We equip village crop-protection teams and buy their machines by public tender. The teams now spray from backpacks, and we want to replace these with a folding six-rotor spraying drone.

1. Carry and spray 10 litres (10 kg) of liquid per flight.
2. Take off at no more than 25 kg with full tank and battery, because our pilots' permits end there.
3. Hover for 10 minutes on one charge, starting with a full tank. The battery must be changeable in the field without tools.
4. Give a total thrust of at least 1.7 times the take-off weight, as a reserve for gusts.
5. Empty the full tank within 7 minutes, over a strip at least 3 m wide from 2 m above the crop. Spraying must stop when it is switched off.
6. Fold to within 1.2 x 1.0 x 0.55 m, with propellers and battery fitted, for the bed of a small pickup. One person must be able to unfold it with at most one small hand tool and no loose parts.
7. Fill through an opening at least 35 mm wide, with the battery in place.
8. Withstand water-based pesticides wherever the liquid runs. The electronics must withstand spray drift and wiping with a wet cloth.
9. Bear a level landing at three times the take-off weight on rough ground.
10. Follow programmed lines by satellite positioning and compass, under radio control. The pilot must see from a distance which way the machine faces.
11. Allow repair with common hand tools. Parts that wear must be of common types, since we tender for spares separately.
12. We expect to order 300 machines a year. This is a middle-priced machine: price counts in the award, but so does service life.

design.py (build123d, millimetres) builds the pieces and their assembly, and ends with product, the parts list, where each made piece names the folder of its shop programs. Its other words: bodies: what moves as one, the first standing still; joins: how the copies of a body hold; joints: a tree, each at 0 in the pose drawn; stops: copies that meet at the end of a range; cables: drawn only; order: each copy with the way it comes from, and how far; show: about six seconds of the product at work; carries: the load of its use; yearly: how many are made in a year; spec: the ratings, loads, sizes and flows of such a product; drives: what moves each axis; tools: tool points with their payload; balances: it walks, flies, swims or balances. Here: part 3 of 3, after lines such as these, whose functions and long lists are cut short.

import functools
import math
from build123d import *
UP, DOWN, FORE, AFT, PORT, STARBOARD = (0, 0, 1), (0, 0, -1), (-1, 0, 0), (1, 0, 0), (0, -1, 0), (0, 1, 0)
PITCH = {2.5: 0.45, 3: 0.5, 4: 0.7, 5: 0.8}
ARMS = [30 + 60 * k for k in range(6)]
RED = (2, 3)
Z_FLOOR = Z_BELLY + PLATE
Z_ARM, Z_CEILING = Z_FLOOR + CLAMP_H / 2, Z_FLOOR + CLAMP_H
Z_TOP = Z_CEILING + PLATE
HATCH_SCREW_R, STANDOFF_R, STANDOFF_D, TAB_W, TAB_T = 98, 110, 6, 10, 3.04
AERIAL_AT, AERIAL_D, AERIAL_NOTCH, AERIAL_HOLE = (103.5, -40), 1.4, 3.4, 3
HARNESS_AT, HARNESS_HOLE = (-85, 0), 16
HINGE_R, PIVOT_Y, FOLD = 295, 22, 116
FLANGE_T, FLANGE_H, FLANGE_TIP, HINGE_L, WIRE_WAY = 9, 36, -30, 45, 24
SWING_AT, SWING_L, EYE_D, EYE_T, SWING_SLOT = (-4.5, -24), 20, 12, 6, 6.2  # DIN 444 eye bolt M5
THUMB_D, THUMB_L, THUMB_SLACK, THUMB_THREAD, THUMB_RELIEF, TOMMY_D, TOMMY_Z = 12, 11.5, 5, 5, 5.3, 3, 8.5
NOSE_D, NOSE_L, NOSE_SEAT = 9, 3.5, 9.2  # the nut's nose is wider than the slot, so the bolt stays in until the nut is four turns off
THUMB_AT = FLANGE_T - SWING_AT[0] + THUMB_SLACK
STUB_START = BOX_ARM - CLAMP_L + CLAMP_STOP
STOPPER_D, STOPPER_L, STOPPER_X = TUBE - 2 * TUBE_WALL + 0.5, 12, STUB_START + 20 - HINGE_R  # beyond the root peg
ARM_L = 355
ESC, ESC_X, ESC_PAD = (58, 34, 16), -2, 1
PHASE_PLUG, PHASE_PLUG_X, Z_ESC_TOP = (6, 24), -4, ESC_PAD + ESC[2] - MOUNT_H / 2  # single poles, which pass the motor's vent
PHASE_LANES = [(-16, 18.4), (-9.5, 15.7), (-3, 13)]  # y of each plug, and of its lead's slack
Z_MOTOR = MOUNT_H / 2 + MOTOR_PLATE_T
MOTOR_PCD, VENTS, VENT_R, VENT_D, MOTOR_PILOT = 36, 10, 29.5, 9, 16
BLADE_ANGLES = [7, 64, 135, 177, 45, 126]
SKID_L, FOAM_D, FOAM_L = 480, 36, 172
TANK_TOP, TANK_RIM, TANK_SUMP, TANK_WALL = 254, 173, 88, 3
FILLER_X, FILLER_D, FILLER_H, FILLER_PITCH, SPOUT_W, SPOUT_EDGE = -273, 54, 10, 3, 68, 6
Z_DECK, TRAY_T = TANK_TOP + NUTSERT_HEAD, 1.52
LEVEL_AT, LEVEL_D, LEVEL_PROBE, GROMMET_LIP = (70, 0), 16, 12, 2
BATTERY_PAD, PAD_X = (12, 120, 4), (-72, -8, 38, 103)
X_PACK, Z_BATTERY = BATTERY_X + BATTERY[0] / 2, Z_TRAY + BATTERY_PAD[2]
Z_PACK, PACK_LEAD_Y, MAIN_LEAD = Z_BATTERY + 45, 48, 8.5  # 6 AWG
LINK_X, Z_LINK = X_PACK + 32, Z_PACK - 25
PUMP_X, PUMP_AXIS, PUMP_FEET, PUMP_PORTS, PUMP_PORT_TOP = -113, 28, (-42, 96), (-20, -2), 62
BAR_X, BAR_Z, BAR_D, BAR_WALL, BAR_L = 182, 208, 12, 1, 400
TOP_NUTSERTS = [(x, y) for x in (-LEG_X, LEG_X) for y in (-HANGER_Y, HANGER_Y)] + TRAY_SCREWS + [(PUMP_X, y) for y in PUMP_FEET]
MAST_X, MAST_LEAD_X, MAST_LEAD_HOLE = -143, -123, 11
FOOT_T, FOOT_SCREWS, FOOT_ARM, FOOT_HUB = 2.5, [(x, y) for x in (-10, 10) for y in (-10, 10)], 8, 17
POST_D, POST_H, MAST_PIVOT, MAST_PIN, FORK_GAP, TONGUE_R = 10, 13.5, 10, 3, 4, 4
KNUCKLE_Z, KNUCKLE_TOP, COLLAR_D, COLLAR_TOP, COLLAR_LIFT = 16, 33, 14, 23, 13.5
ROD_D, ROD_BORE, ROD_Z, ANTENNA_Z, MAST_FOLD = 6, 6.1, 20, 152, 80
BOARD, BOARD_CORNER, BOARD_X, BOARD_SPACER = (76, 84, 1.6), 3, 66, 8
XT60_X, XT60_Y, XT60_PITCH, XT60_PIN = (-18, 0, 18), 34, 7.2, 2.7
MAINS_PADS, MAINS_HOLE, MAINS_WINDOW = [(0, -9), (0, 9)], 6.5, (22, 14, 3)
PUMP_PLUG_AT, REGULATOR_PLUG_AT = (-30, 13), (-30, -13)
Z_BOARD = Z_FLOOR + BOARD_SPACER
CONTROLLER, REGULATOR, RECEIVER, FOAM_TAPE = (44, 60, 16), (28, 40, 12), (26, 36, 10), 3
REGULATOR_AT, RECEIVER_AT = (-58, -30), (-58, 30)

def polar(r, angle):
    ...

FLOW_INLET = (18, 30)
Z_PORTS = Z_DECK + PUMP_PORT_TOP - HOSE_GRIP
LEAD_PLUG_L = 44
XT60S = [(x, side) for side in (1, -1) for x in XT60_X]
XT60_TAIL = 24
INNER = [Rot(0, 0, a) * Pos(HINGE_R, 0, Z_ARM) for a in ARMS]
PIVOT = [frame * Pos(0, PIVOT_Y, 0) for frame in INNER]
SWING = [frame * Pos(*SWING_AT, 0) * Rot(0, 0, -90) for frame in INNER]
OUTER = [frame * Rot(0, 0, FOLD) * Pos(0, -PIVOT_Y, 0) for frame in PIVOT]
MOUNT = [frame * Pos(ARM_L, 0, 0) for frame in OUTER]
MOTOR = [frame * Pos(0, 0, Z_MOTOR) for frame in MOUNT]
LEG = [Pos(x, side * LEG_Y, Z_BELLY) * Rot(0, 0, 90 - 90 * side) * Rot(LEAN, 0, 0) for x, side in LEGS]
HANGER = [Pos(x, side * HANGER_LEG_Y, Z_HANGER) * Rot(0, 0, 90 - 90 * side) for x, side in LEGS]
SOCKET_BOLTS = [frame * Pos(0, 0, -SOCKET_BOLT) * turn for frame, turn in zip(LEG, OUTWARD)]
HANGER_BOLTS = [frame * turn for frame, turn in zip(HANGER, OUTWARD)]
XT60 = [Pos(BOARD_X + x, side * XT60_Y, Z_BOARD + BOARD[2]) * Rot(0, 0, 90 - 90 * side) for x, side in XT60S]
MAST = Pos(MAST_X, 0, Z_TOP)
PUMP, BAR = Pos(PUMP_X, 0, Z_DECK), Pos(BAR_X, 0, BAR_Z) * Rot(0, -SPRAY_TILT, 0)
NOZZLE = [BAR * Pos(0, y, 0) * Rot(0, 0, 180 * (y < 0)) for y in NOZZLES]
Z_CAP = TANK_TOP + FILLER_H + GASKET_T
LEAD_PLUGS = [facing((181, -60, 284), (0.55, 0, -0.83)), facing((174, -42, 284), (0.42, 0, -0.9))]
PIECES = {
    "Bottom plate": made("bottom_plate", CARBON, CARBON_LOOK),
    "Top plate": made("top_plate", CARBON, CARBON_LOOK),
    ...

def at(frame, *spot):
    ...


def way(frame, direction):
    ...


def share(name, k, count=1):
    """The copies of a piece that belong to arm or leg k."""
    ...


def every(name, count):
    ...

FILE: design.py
def coloured(name, k):
    return f"Red {name.lower()}-{RED.index(k) + 1}" if k in RED else f"{name}-{k + 1 - 2 * (k > RED[1])}"


def handed(k):
    """The shaft, propeller and propeller screws of rotor k, and its spacer if it has one."""
    n = k // 2
    if k % 2:
        return f"Rotor shaft-{n + 1}", f"Propeller CW-{n + 1}", share("Propeller screw", n, 4), []
    return f"Long rotor shaft-{n + 1}", f"Propeller CCW-{n + 1}", share("Long propeller screw", n, 4), share("Propeller spacer", n)


def put(names, source, travel, frame=Location(), **more):
    return {"put": [names] if isinstance(names, str) else names, "from": way(frame, source), "travel": travel, **more}


BODIES = {"frame": [], "mast": ["Mast knuckle-1", "Mast rod-1", "Antenna seat-1", "Antenna-1"], "collar": ["Mast collar-1"], "cap": ["Filler cap-1", "Filler gasket-1", "Vent valve-1"],
          "pump rotor": ["Pump rotor-1"]}
JOINTS, STOPS, JOINS, DRIVES, GROUPS = [], [], [], [], []
OPEN = {f"fold {n}": -FOLD for n in range(1, 7)}
ROTOR_TORQUE, ROTOR_PEAK, ROTOR_SPEED = 1.5, 3, 5500 * 6  # 0.064 N m an ampere at 24 and 47 A; hover takes 1.3 N m at 3900 rpm, and 80 N of thrust 2.5 N m at 5500, with the packs under load
THUMB_TURN, THUMB_OFF = THUMB_SLACK / PITCH[5] * 360, (THUMB_AT - NOSE_L - SWING_L) / PITCH[5] * 360


def loosened(k):
    """Each parked motor bars the next arm, so the ring opens in turn: the other folds, and the blades' angles to their arms, that let arm k swing right through."""
    ring_order = [(k + i) % 6 for i in range(6)]
    folds = {f"fold {j + 1}": angle for j, angle in zip(ring_order[2:], (-14, -90, -FOLD, -FOLD))}
    return folds | {f"rotor {j + 1}": (angle + ARMS[j] + FOLD - BLADE_ANGLES[j]) % 180 for j, angle in zip(ring_order, (105, 75, 105, 120, 60, 0))}


for k in range(6):
    n = k + 1
    clamp, inner, outer = (coloured(name, k) for name in ("Root clamp", "Inner hinge", "Outer hinge"))
    shaft, blades, blade_screws, spacer = handed(k)
    lower_outer, upper_outer = share("Bearing outer ring", k, 2)
    lower_inner, upper_inner = share("Bearing inner ring", k, 2)
    BODIES[f"arm {n}"] = [outer, *(f"{name}-{n}" for name in ("Arm tube", "Outer peg screw", "Motor mount", "Mount peg screw", "Mount cover", "Thermal pad", "Speed controller",
                                                              "Preload spring", "Motor plate", "Motor base", "Stator core", "Stator winding")), lower_outer, upper_outer,
                          *share("Pivot washer", k, 2), *share("Phase plug", k, 3),
                          *share("Outer pinch screw", k, 2), *share("Mount pinch screw", k, 2), *share("Cover screw", k, 4), *share("Motor plate screw", k, 4), *share("Motor screw", k, 4)]
    BODIES[f"rotor {n}"] = [shaft, blades, *blade_screws, *spacer, lower_inner, upper_inner,
                            *(f"{name}-{n}" for name in ("Bearing spacer", "Shaft washer", "Shaft screw", "Rotor bell", "Rotor ring", "Magnet ring", "Propeller plate"))]
    BODIES[f"bolt {n}"], BODIES[f"nut {n}"] = [f"Swing bolt-{n}"], [f"Thumb nut-{n}"]
    JOINTS += [
        # Straight, the swing bolt locks it; folded, the drag of the pivot's washers holds it.
        {"name": f"fold {n}", "type": "hinge", "on": "frame", "moves": f"arm {n}", "at": at(PIVOT[k], 0, 0, 0), "axis": UP, "range": [-FOLD, 0],
         "after": loosened(k), "holds_by": [share("Pivot washer", k, 2)[0], inner]},
        {"name": f"rotor {n}", "type": "hinge", "on": f"arm {n}", "moves": f"rotor {n}", "at": at(MOTOR[k], 0, 0, 0), "axis": UP, "after": OPEN},
        {"name": f"swing {n}", "type": "hinge", "on": "frame", "moves": f"bolt {n}", "at": at(SWING[k], 0, 0, 0), "axis": UP, "range": [-90.5, 90.5], "after": OPEN},
        {"name": f"lock {n}", "type": "screw", "on": f"bolt {n}", "moves": f"nut {n}", "at": at(SWING[k], 0, 0, 0), "axis": way(SWING[k], FORE), "pitch": PITCH[5],
         "range": [THUMB_OFF, THUMB_TURN], "comes_out": True, "after": {**OPEN, f"swing {n}": 90}}]
    STOPS += [{"joint": f"fold {n}", "at": end, "between": [outer, inner]} for end in (-FOLD, 0)]
    STOPS += [{"joint": f"swing {n}", "at": 90.5, "between": [f"Thumb nut-{n}", outer]}, {"joint": f"swing {n}", "at": -90.5, "between": [f"Thumb nut-{n}", inner]},
              {"joint": f"lock {n}", "at": THUMB_TURN, "between": [f"Thumb nut-{n}", outer]}]
    DRIVES.append({"joint": f"rotor {n}", "by": [f"Stator core-{n}", f"Magnet ring-{n}"], "rated": ROTOR_TORQUE, "peak": ROTOR_PEAK, "speed": ROTOR_SPEED})
    JOINS += [[f"Stub tube-{n}", clamp, "clamp"], [f"Stub tube-{n}", inner, "clamp"], [f"Lead stopper-{n}", f"Stub tube-{n}", "press"], [f"Arm tube-{n}", outer, "clamp"], [f"Arm tube-{n}", f"Motor mount-{n}", "clamp"],
              [f"Swing pin-{n}", inner, "press"], [f"Thermal pad-{n}", f"Mount cover-{n}", "glue"], [f"Speed controller-{n}", f"Thermal pad-{n}", "glue"],
              [f"Stator core-{n}", f"Motor base-{n}", "glue"], *([washer, outer, "glue"] for washer in share("Pivot washer", k, 2)),
              [shaft, f"Rotor bell-{n}", "press"], [f"Rotor ring-{n}", f"Rotor bell-{n}", "glue"], [f"Magnet ring-{n}", f"Rotor ring-{n}", "glue"],
              [f"Arm socket-{n}", "Distribution board-1", "solder"],
              [f"Arm plug-{n}", f"Arm socket-{n}", "press"]]  # held by the spring of its contacts
    GROUPS += [
        {"group": f"bell {n}", "steps": [{"put": [f"Rotor bell-{n}"]}, put(shaft, UP, 40), put(f"Rotor ring-{n}", DOWN, 20), put(f"Magnet ring-{n}", DOWN, 25)]},
        {"group": f"motor {n}", "steps": [
            {"put": [f"Motor base-{n}"]}, put(f"Preload spring-{n}", UP, 15), put([upper_outer, upper_inner], UP, 15), put([f"Stator core-{n}", f"Stator winding-{n}"], UP, 25),
            put(f"@bell {n}", UP, 35), put(f"Bearing spacer-{n}", DOWN, 25), put([lower_outer, lower_inner], DOWN, 15), put(f"Shaft washer-{n}", DOWN, 10), put(f"Shaft screw-{n}", DOWN, 15),
            put(f"Motor plate-{n}", DOWN, 15), put(share("Motor screw", k, 4), DOWN, 15)]},
        {"group": f"controller {n}", "steps": [{"put": [f"Mount cover-{n}"]}, put(f"Thermal pad-{n}", UP, 10), put(f"Speed controller-{n}", UP, 10), put(share("Phase plug", k, 3), UP, 10)]},
        {"group": f"boom {n}", "steps": [
            {"put": [outer]}, *(put(washer, side, 12) for washer, side in zip(share("Pivot washer", k, 2), (DOWN, UP))),
            put(f"Arm tube-{n}", AFT, 45, OUTER[k]), put(f"Outer peg screw-{n}", DOWN, 12), put(share("Outer pinch screw", k, 2), UP, 25),
            put(f"Motor mount-{n}", AFT, 45, OUTER[k]), put(f"Mount peg screw-{n}", DOWN, 12), put(share("Mount pinch screw", k, 2), UP, 25),
            put(f"@controller {n}", DOWN, 25), put(share("Cover screw", k, 4), DOWN, 15)]},
        {"group": f"whole arm {n}", "steps": [
            {"put": [inner]}, put(f"Stub tube-{n}", FORE, 45, INNER[k]), put(f"Lead stopper-{n}", FORE, 40, INNER[k]), put(f"Inner peg screw-{n}", UP, 12), put(f"Inner pinch screw-{n}", UP, 25),
            put(f"Swing bolt-{n}", PORT, 20, INNER[k]), put(f"Swing pin-{n}", UP, 40), put(f"Thumb nut-{n}", PORT, 15, INNER[k]),
            put(f"@boom {n}", (*polar(1, FOLD / 2), 0), 30, INNER[k]), put(f"Pivot pin-{n}", UP, 50), put(f"Pivot spring-{n}", DOWN, 12), put(f"Pivot nut-{n}", DOWN, 12),
            put(clamp, FORE, 60, INNER[k]), put(f"Root peg screw-{n}", STARBOARD, 15, INNER[k]), put(share("Root pinch screw", k, 2), DOWN, 35)]}]

JOINTS += [
    {"name": "mast", "type": "hinge", "on": "frame", "moves": "mast", "at": at(MAST, 0, 0, MAST_PIVOT), "axis": STARBOARD, "range": [0, MAST_FOLD],
     "after": {"collar": COLLAR_LIFT * 360}, "holds_by": ["Mast collar-1", "Mast foot-1"]},
    {"name": "collar", "type": "screw", "on": "mast", "moves": "collar", "at": at(MAST, 0, 0, 0), "axis": UP, "pitch": 1, "range": [0, (KNUCKLE_TOP - FOOT_T) * 360], "comes_out": True},
    {"name": "cap", "type": "screw", "on": "frame", "moves": "cap", "at": [FILLER_X, 0, Z_CAP], "axis": UP, "pitch": FILLER_PITCH, "range": [0, 1080], "comes_out": True, "after": OPEN},
    {"name": "pump", "type": "hinge", "on": "frame", "moves": "pump rotor", "at": at(PUMP, 0, 0, PUMP_AXIS), "axis": STARBOARD}]
STOPS += [{"joint": "mast", "at": 0, "between": ["Mast knuckle-1", "Mast foot-1"]}, {"joint": "mast", "at": MAST_FOLD, "between": ["Antenna-1", "Hatch-1"]},
          {"joint": "collar", "at": 0, "between": ["Mast collar-1", "Mast foot-1"]}]
DRIVES.append({"joint": "pump", "by": ["Pump motor-1", "Pump rotor-1"], "rated": 0.12, "peak": 0.3, "speed": 3000 * 6})
NUTSERTS = every("Rivet nut", len(TOP_NUTSERTS) + 2)
JOINS += [
    *([f"Leg-{n}", f"Tank hanger-{n}", "clamp"] for n in range(1, 5)), *([f"Skid sleeve-{k + 1}", f"Skid-{k // 2 + 1}", "press"] for k in range(4)),
    *([nutsert, "Tank-1", "stake"] for nutsert in NUTSERTS),
    ["Filler neck-1", "Tank-1", "weld"], ["Outlet neck-1", "Tank-1", "weld"],
    ["Level grommet-1", "Tank-1", "press"], ["Level switch-1", "Level grommet-1", "press"], ["Filler gasket-1", "Filler cap-1", "press"], ["Vent valve-1", "Filler cap-1", "press"],
    *([fitting, line, "press"] for fitting, line in (  # push-fit ports, each with a releasable collet and an O-ring
        ("Outlet elbow-1", "Suction hose-1"), ("Pump head-1", "Suction hose-1"), ("Pump head-1", "Pressure hose-1"), ("Flow sensor-1", "Pressure hose-1"),
        ("Bar cap-1", "Spray bar-1"), ("Flow sensor-1", "Spray bar-1"))),
    *([nozzle, "Spray bar-1", "clamp"] for nozzle in every("Nozzle", 2) + every("Outer nozzle", 2)),  # hinged saddles that seal on the bar's holes, drawn shut
    *([clip, "Spray bar-1", "clamp"] for clip in every("Bar clip", 2)), *([pad, "Battery tray-1", "glue"] for pad in every("Battery pad", len(PAD_X))),
    *([strap, name, "tie"] for strap in every("Battery strap", 2) for name in every("Battery", 2)),  # drawn tight and closed by hook and loop
    ["Hatch frame-1", "Top plate-1", "glue"], ["Hatch seal-1", "Hatch frame-1", "glue"],  # with polyurethane sealant
    *([name, "Bottom plate-1", "snap"] for name in (*every("Lead grommet", 2), "Harness grommet-1")), ["Antenna grommet-1", "Top plate-1", "snap"], ["Aerial bush-1", "Hatch frame-1", "press"],
    ["Damping pad-1", "Bottom plate-1", "glue"], ["Flight controller-1", "Damping pad-1", "glue"],
    ["Regulator-1", "Bottom plate-1", "glue"], ["Receiver-1", "Bottom plate-1", "glue"],  # on double-sided tape
    ["Membrane vent-1", "Bottom plate-1", "glue"],
    ["Mast pin-1", "Mast foot-1", "press"], ["Mast rod-1", "Mast knuckle-1", "glue"], ["Antenna seat-1", "Mast rod-1", "glue"], ["Antenna-1", "Antenna seat-1", "glue"]]

# The leads are drawn through each arm, and the main leads soldered, before the group is closed; they have no steps of their own
# Each motor is held beside its open mount while its three leads are plugged in; plug pairs are drawn as one piece
# The box is sealed with polyurethane along its walls, at the root clamps and their slits, and round the leads through its plates; the sealant has no steps either


def leg_steps(k):
    return put(f"Leg-{k + 1}", DOWN, 120, LEG[k]), *bolted("Hanger", k, HANGER_BOLTS), put(f"Hanger pinch screw-{k + 1}", AFT, 20, HANGER[k])


def bolted(name, k, frames):
    return put(f"{name} bolt-{k + 1}", AFT, 40, frames[k]), put(f"{name} nut-{k + 1}", FORE, 10, frames[k])


ORDER = [
    *GROUPS,
    {"group": "box", "steps": [
        {"put": ["Bottom plate-1"]}, put([*every("Lead grommet", 2), "Harness grommet-1"], DOWN, 10), put(every("Standoff", 6), UP, 10), put(every("Standoff foot screw", 6), DOWN, 15), put(every("Board spacer", 4), UP, 10),
        put("Distribution board-1", UP, 35), put(every("Arm socket", 6), UP, 35), put(every("Board screw", 4), UP, 35), put(every("Board nut", 4), DOWN, 12),
        put(["Damping pad-1", "Regulator-1", "Receiver-1", "Membrane vent-1"], UP, 35), put("Flight controller-1", UP, 35),
        put(every("Leg socket", 4), DOWN, 10), put(every("Socket screw", 16), UP, 20),
        *(step for k in range(6) for step in (put(f"@whole arm {k + 1}", UP, 60), put(share("Bottom plate screw", k, 6), DOWN, 15))),
        *(put(f"Arm plug-{k + 1}", STARBOARD, 10, XT60[k]) for k in range(6))]},
    {"group": "lid", "steps": [
        {"put": ["Mast foot-1"]}, put("Mast knuckle-1", UP, 15), put("Mast pin-1", STARBOARD, 15), put("Top plate-1", DOWN, 10), put(every("Mast screw", 4), UP, 35),
        put(every("Mast nut", 4), DOWN, 12), put("Antenna grommet-1", DOWN, 10), put("Hatch frame-1", DOWN, 10), put("Aerial bush-1", DOWN, 10), put("Hatch seal-1", UP, 10),
        put("Mast collar-1", UP, 35), put("Mast rod-1", UP, 20), put("Antenna seat-1", UP, 15), put("Antenna-1", UP, 10)]},
    {"group": "drain", "steps": [{"put": ["Outlet cap-1"]}, put("Outlet gasket-1", UP, 15), put("Outlet elbow-1", DOWN, 10)]},
    {"group": "filler", "steps": [{"put": ["Filler cap-1"]}, put("Vent valve-1", DOWN, 15), put("Filler gasket-1", DOWN, 15)]},
    {"group": "bar", "steps": [
        {"put": ["Spray bar-1"]}, *(put(name, side, 165) for side, names in ((PORT, ("Bar clip-1", "Nozzle-1", "Outer nozzle-1", "Bar cap-1")),
                                                                             (STARBOARD, ("Bar clip-2", "Nozzle-2", "Outer nozzle-2", "Flow sensor-1"))) for name in names)]},
    {"put": ["Tank-1"]}, put("Filler neck-1", UP, 10), put("Outlet neck-1", DOWN, 10),
    put(NUTSERTS[:-2], UP, 20), put(NUTSERTS[-2:], AFT, 20), put("Level grommet-1", DOWN, 15), put("Level switch-1", DOWN, 25), put("Strainer-1", DOWN, 40), put("@drain", DOWN, 20),
    put("@filler", UP, 20), put("@bar", AFT, 30), put(every("Clip screw", 2), AFT, 40),
    put(["Pump motor-1", "Pump head-1", "Pump rotor-1"], UP, 20), put(every("Pump screw", 2), UP, 60),
    put("Battery tray-1", UP, 70), put(every("Tray screw", 4), UP, 25), put(every("Battery pad", len(PAD_X)), UP, 10),
    put(every("Tank hanger", 4), UP, 20), put(every("Hanger screw", 4), UP, 30),
    {"put": ["Suction hose-1", "Pressure hose-1"], "in_place": "threaded"},
    *leg_steps(0), *leg_steps(1), put("@box", UP, 60, LEG[0]), *leg_steps(2), *leg_steps(3),  # the box slides onto the port legs, and the starboard ones into its sockets
    *(step for k, frame in enumerate(LEG) for step in (*bolted("Socket", k, SOCKET_BOLTS), put(f"Tee-{k + 1}", DOWN, 40, frame))),
    put(every("Skid", 2), AFT, SKID_L),
    *(step for k, frame in enumerate(LEG) for step in (put(share("Tee bolt", k, 2), STARBOARD, 35, frame), put(share("Tee nut", k, 2), PORT, 10, frame))),
    put(["Skid sleeve-1", "Skid sleeve-4"], FORE, FOAM_L + 5), put(["Skid sleeve-2", "Skid sleeve-3"], AFT, FOAM_L + 5),
    put(every("Side wall", 6), UP, 45),
    put("@lid", UP, 20), put(every("Top plate screw", 36), UP, 15), put(every("Standoff head screw", 6), UP, 20), put("Hatch-1", UP, 10), put(every("Hatch screw", 6), UP, 12),
    *(step for k in range(6) for step in (put(f"@motor {k + 1}", UP, 30), put(share("Motor plate screw", k, 4), UP, 45))),
    put(every("Propeller spacer", 3), UP, 20), put(every("Propeller CW", 3), UP, 40), put(every("Propeller CCW", 3), UP, 30), put(every("Propeller plate", 6), UP, 10),
    put(every("Propeller screw", 12) + every("Long propeller screw", 12), UP, 30),
    *({"put": [pack], "path": [[0, 0, 3.2], [280, 0, 0]]} for pack in every("Battery", 2)), {"put": every("Battery strap", 2), "in_place": "threaded"},

    put("Series plug-1", AFT, 120), put(["Red battery plug-1", "Black battery plug-1"], AFT, 40)]


def cable(d, finish, *runs):
    """A cable along runs of (body, frame, points); at each point it heads from the point before to the point after."""
    points = [(body, Vector(at(frame, *spot))) for body, frame, spots in runs for spot in spots]
    ends = [points[0], *points, points[-1]]
    heading = lambda a, b, c: sum((step.normalized() for step in (b - a, c - b) if step.length), Vector()).normalized()
    return {"d": d, "finish": finish, "through": [[body, list(spot), [round(v, 3) for v in heading(before[1], spot, after[1])]] for (body, spot), before, after in zip(points, ends, ends[2:])]}


WORLD = Location()
POWER_WAYS = [[(89, 67), (106, 69)], [(61, 71), (34, 88), (8, 108)], [(41, 70), (20, 74), (-70, 70), (-100, 62)]]  # over the floor, to the starboard arms
SIGNAL_WAYS = [[(14, 30), (16, 52), (40, 82), (75, 82), (102, 68)], [(0, 30), (0, 70)], [(-14, 30), (-22, 48), (-50, 56), (-90, 55)]]


def arm_cable(k, d, finish, start, height):
    """From the box through the stub, round the pivot and along the arm to the speed controller."""
    return cable(d, finish, ("frame", WORLD, start), ("frame", INNER[k], [(STUB_START - HINGE_R - 8, 0, height), (STOPPER_X, 0, height), (-HINGE_L, 0, height), (-FLANGE_T, 0, height)]),
                 (f"arm {k + 1}", OUTER[k], [(FLANGE_T, 0, height), (HINGE_L, 0, height), (ARM_L - 70, 0, height), (ARM_L + ESC_X - ESC[0] / 2, 0, height * 0.8 - 5)]))


# Supply rails
#   44.4 V from two 6S packs (400 A), joined by the series plug: 80 A in hover, 237 A at full thrust, and 282 A while all six rotors speed up. 6 AWG leads run
#     through the 300 A plugs, which isolate everything, to the board. No fuse lies in the flight supply; each speed controller limits its own current.
#     The packs' balance leads, used only on the charger, are left off
#   44.4 V arm branches, 47 A peak each: XT60 socket (plus on its flat side), 12 AWG pair, 80 A speed controller, three bullet plugs, the winding's sleeved ends,
#     which have 90 mm of slack. No brakes or encoders.
#     As an arm straightens, the 45 mm of lead that spans the open hinge slides back into the arm tube, since the stopper closes the stub.
#   44.4 V pump branch, 1.4 A behind fuse F1: plug J8 and a two-core lead to the pump's own driver.
#   5 V, 3 A from the regulator (fuse F2, plug J9) to the flight controller, which feeds the receiver, antenna, flow sensor and level switch.
#   Signals: one two-core lead from the flight controller to each speed controller and one to the pump. The radio disarms the motors; there is no stop button.
CABLES = []
for k in range(6):
    side, slot = (1, k) if k < 3 else (-1, 5 - k)
    socket = XT60[XT60S.index((XT60_X[2 - slot], side))]
    for pole, finish in ((-1, "red rubber"), (1, "black rubber")):
        tail = [at(socket, pole * XT60_PITCH / 2, XT60_TAIL + reach, 4.1) for reach in (0, 2)]
        CABLES.append(arm_cable(k, 4.4, finish, tail + [(x, side * y, Z_ARM + 4 * pole) for x, y in POWER_WAYS[slot][1:]], 4 * pole))
    CABLES.append(arm_cable(k, 1.8, "white rubber", [(x, side * y, Z_ARM - 2 + 12 * (1 < i < 4 and slot == 0)) for i, (x, y) in enumerate(SIGNAL_WAYS[slot])], 0))
    for side, (y, back), finish in zip((1, 0, -1), PHASE_LANES, ("red rubber", "black rubber", "blue rubber")):
        z, end, turn = Z_ESC_TOP + PHASE_PLUG[0] / 2, ESC_X + ESC[0] / 2, (back - y) / 2
        slack = [(PHASE_PLUG_X, y, z), (PHASE_PLUG_X - 8, y, z), (PHASE_PLUG_X - 8 - turn, y + turn, z), (PHASE_PLUG_X - 8, back, z), (12, back, z)]
        CABLES += [cable(2.6, finish, (f"arm {k + 1}", MOUNT[k], [(end, y * 0.8, z - 16), (end + 3, y * 0.8, z - 16), (end + 11, y * 0.85, z - 8), (end + 3, y, z), (PHASE_PLUG_X + PHASE_PLUG[1], y, z)])),
                   cable(2.6, finish, (f"arm {k + 1}", MOUNT[k], slack + [(VENT_R + side * 2, back - 8, z + 2), (VENT_R + side * 2.7, 0, Z_MOTOR - 2), (VENT_R + side * 2.7, 0, Z_MOTOR + 6.5)]))]

DROPS = [[(BOARD_X + x, y, Z_BOARD), (BOARD_X + x + 3, y, Z_BOARD - 12), (BOARD_X + x + 13, y, Z_BOARD - 22), (BOARD_X + x + 26, y, Z_BOARD - 25)] for x, y in MAINS_PADS]
for start, plug, finish, loop in zip((DROPS[0] + [(122, -22, 344), (152, -50, 328)], DROPS[1] + [(120, -2, 344), (150, -30, 330)]), LEAD_PLUGS, ("red rubber", "black rubber"), (
        [(230, -36, 234), (230, 6, 246), (208, 40, 284), (170, PACK_LEAD_Y, Z_PACK), (X_PACK, PACK_LEAD_Y, Z_PACK)],
        [(208, -18, 237), (200, 10, 256), (176, 0, 290), (140, -40, Z_PACK), (X_PACK, -PACK_LEAD_Y, Z_PACK)])):
    CABLES += [cable(MAIN_LEAD, finish, ("frame", WORLD, start), ("frame", plug, [(0, 0, -18), (0, 0, 0)])),
               cable(MAIN_LEAD, finish, ("frame", plug, [(0, 0, LEAD_PLUG_L), (0, 0, LEAD_PLUG_L + 4)]), ("frame", WORLD, loop))]

Z_LOOM = Z_FLOOR + 22
CABLES += [
    *(cable(MAIN_LEAD, finish, ("frame", WORLD, [(x, side * y, Z_LINK) for x, y in ((X_PACK, PACK_LEAD_Y), (LINK_X - 26, PACK_LEAD_Y), (LINK_X, PACK_LEAD_Y - 25), (LINK_X, LEAD_PLUG_L / 2))]))
      for side, finish in ((-1, "red rubber"), (1, "black rubber"))),
    cable(3.5, "black rubber", ("frame", WORLD, [(BOARD_X + PUMP_PLUG_AT[0], PUMP_PLUG_AT[1], Z_BOARD + BOARD[2]), (24, 12, Z_LOOM + 2), (-65, 2, Z_LOOM + 1), (HARNESS_AT[0], 3, Z_FLOOR + 6),
                                                 (HARNESS_AT[0], 3, 345), (-92, 26, 318), (PUMP_X + 12, 50, Z_DECK + PUMP_AXIS + 16)])),
    cable(3, "red rubber", ("frame", WORLD, [(BOARD_X + REGULATOR_PLUG_AT[0], REGULATOR_PLUG_AT[1], Z_BOARD + BOARD[2]), (24, -16, Z_LOOM + 3), (-40, -28, Z_LOOM + 2),
                                             (*REGULATOR_AT, Z_FLOOR + REGULATOR[2])])),
    *(cable(2, "white rubber", ("frame", WORLD, [(x + size[0] / 2, y * 0.7, Z_FLOOR + 7), (-CONTROLLER[0] / 2, y * 0.7, Z_FLOOR + 9)]))
      for (x, y), size in ((REGULATOR_AT, REGULATOR), (RECEIVER_AT, RECEIVER))),
    *(cable(2, "black rubber", ("frame", WORLD, [(-CONTROLLER[0] / 2, y, Z_FLOOR + 12), (-68, y, Z_FLOOR + 14), (HARNESS_AT[0] + dx, y, Z_FLOOR + 4), (HARNESS_AT[0] + dx, y, 348), *rest]))
      for y, dx, rest in ((-3, -2, [(-92, 14, 322), (PUMP_X + 12, 36, Z_DECK + PUMP_AXIS + 16)]),
                          (-3, 2, [(-60, 10, 343), (-20, 66, 341), (80, 90, 290), (160, 195, 250), (BAR_X - 11, BAR_L / 2 + FLOW_INLET[0], BAR_Z + 6)]),
                          (0, 4, [(-60, 16, 345), (-20, 72, 341), (14, 140, 280), (16, 152, 240), (18, 150, 166), (50, 60, 78), (LEVEL_AT[0], 8, TANK_SUMP - 5)]))),
    cable(AERIAL_D, "black rubber", ("frame", WORLD, [(*RECEIVER_AT, Z_FLOOR + RECEIVER[2]), (-40, 26, Z_LOOM + 7), (88, -36, Z_LOOM + 2), (*AERIAL_AT, Z_LOOM + 7), (*AERIAL_AT, Z_CEILING - TAB_T),
                                                      (*AERIAL_AT, Z_TOP), (111, -40, Z_TOP + 10), (146, -38, Z_TOP + 26)])),
    cable(3, "black rubber", ("frame", WORLD, [(-CONTROLLER[0] / 2, 8, Z_FLOOR + 15), (-90, 11, Z_LOOM), (-113, 8, Z_LOOM - 2), (MAST_LEAD_X, 0, Z_CEILING - 3), (MAST_LEAD_X - 1, 0, Z_TOP + 16)]),
          ("mast", MAST, [(6.5, 0, 55), (6.5, 0, 85), (34, 0, 132), (46, 0, 149), (35, 0, ANTENNA_Z + 6)]))]

SPIN = {f"rotor {k + 1}": FOLD + (-1440 if k % 2 else 1440) for k in range(6)}
product = {
    "name": "Folding six-rotor crop sprayer", "yearly": 300, "pieces": PIECES, "bodies": BODIES, "joins": JOINS, "joints": JOINTS, "stops": STOPS, "drives": DRIVES,
    "tools": [{"on": "Tank-1", "at": [0, 0, TANK_RIM + 10], "payload_kg": 10}], "balances": True, "cables": CABLES, "order": ORDER,
    "carries": [{"on": ["Tank-1"], "newtons": 100}],
    "show": [{"move": {**OPEN, **{name: FOLD for name in SPIN}}, "seconds": 2}, {"move": {f"swing {n}": 90 for n in range(1, 7)}, "seconds": 0.5},
             {"move": {f"lock {n}": THUMB_TURN for n in range(1, 7)}, "seconds": 0.5}, {"move": {**SPIN, "pump": 1440}, "seconds": 3, "steady": True}],
    "spec": {"grams": 14400,
             "volts": 44.4, "watts": 3550, "run_hours": 0.17,
             "loads": [{"in": "Filler cap-1", "bar": 0.05}, {"in": "Spray bar-1", "bar": 5}],  # the vented tank bears only its sloshing head; the bar, the pump's relief pressure
             "flows": [{"of": "water", "bar": 0, "in": [FILLER_X, 0, TANK_TOP], "out": [PUMP_X, PUMP_PORTS[0], Z_PORTS - 2], "bore": 4},
                       {"of": "water", "bar": 3, "in": [PUMP_X, PUMP_PORTS[1], Z_PORTS + 2], "out": at(NOZZLE[0], 0, 0, -15), "bore": 3}]}}
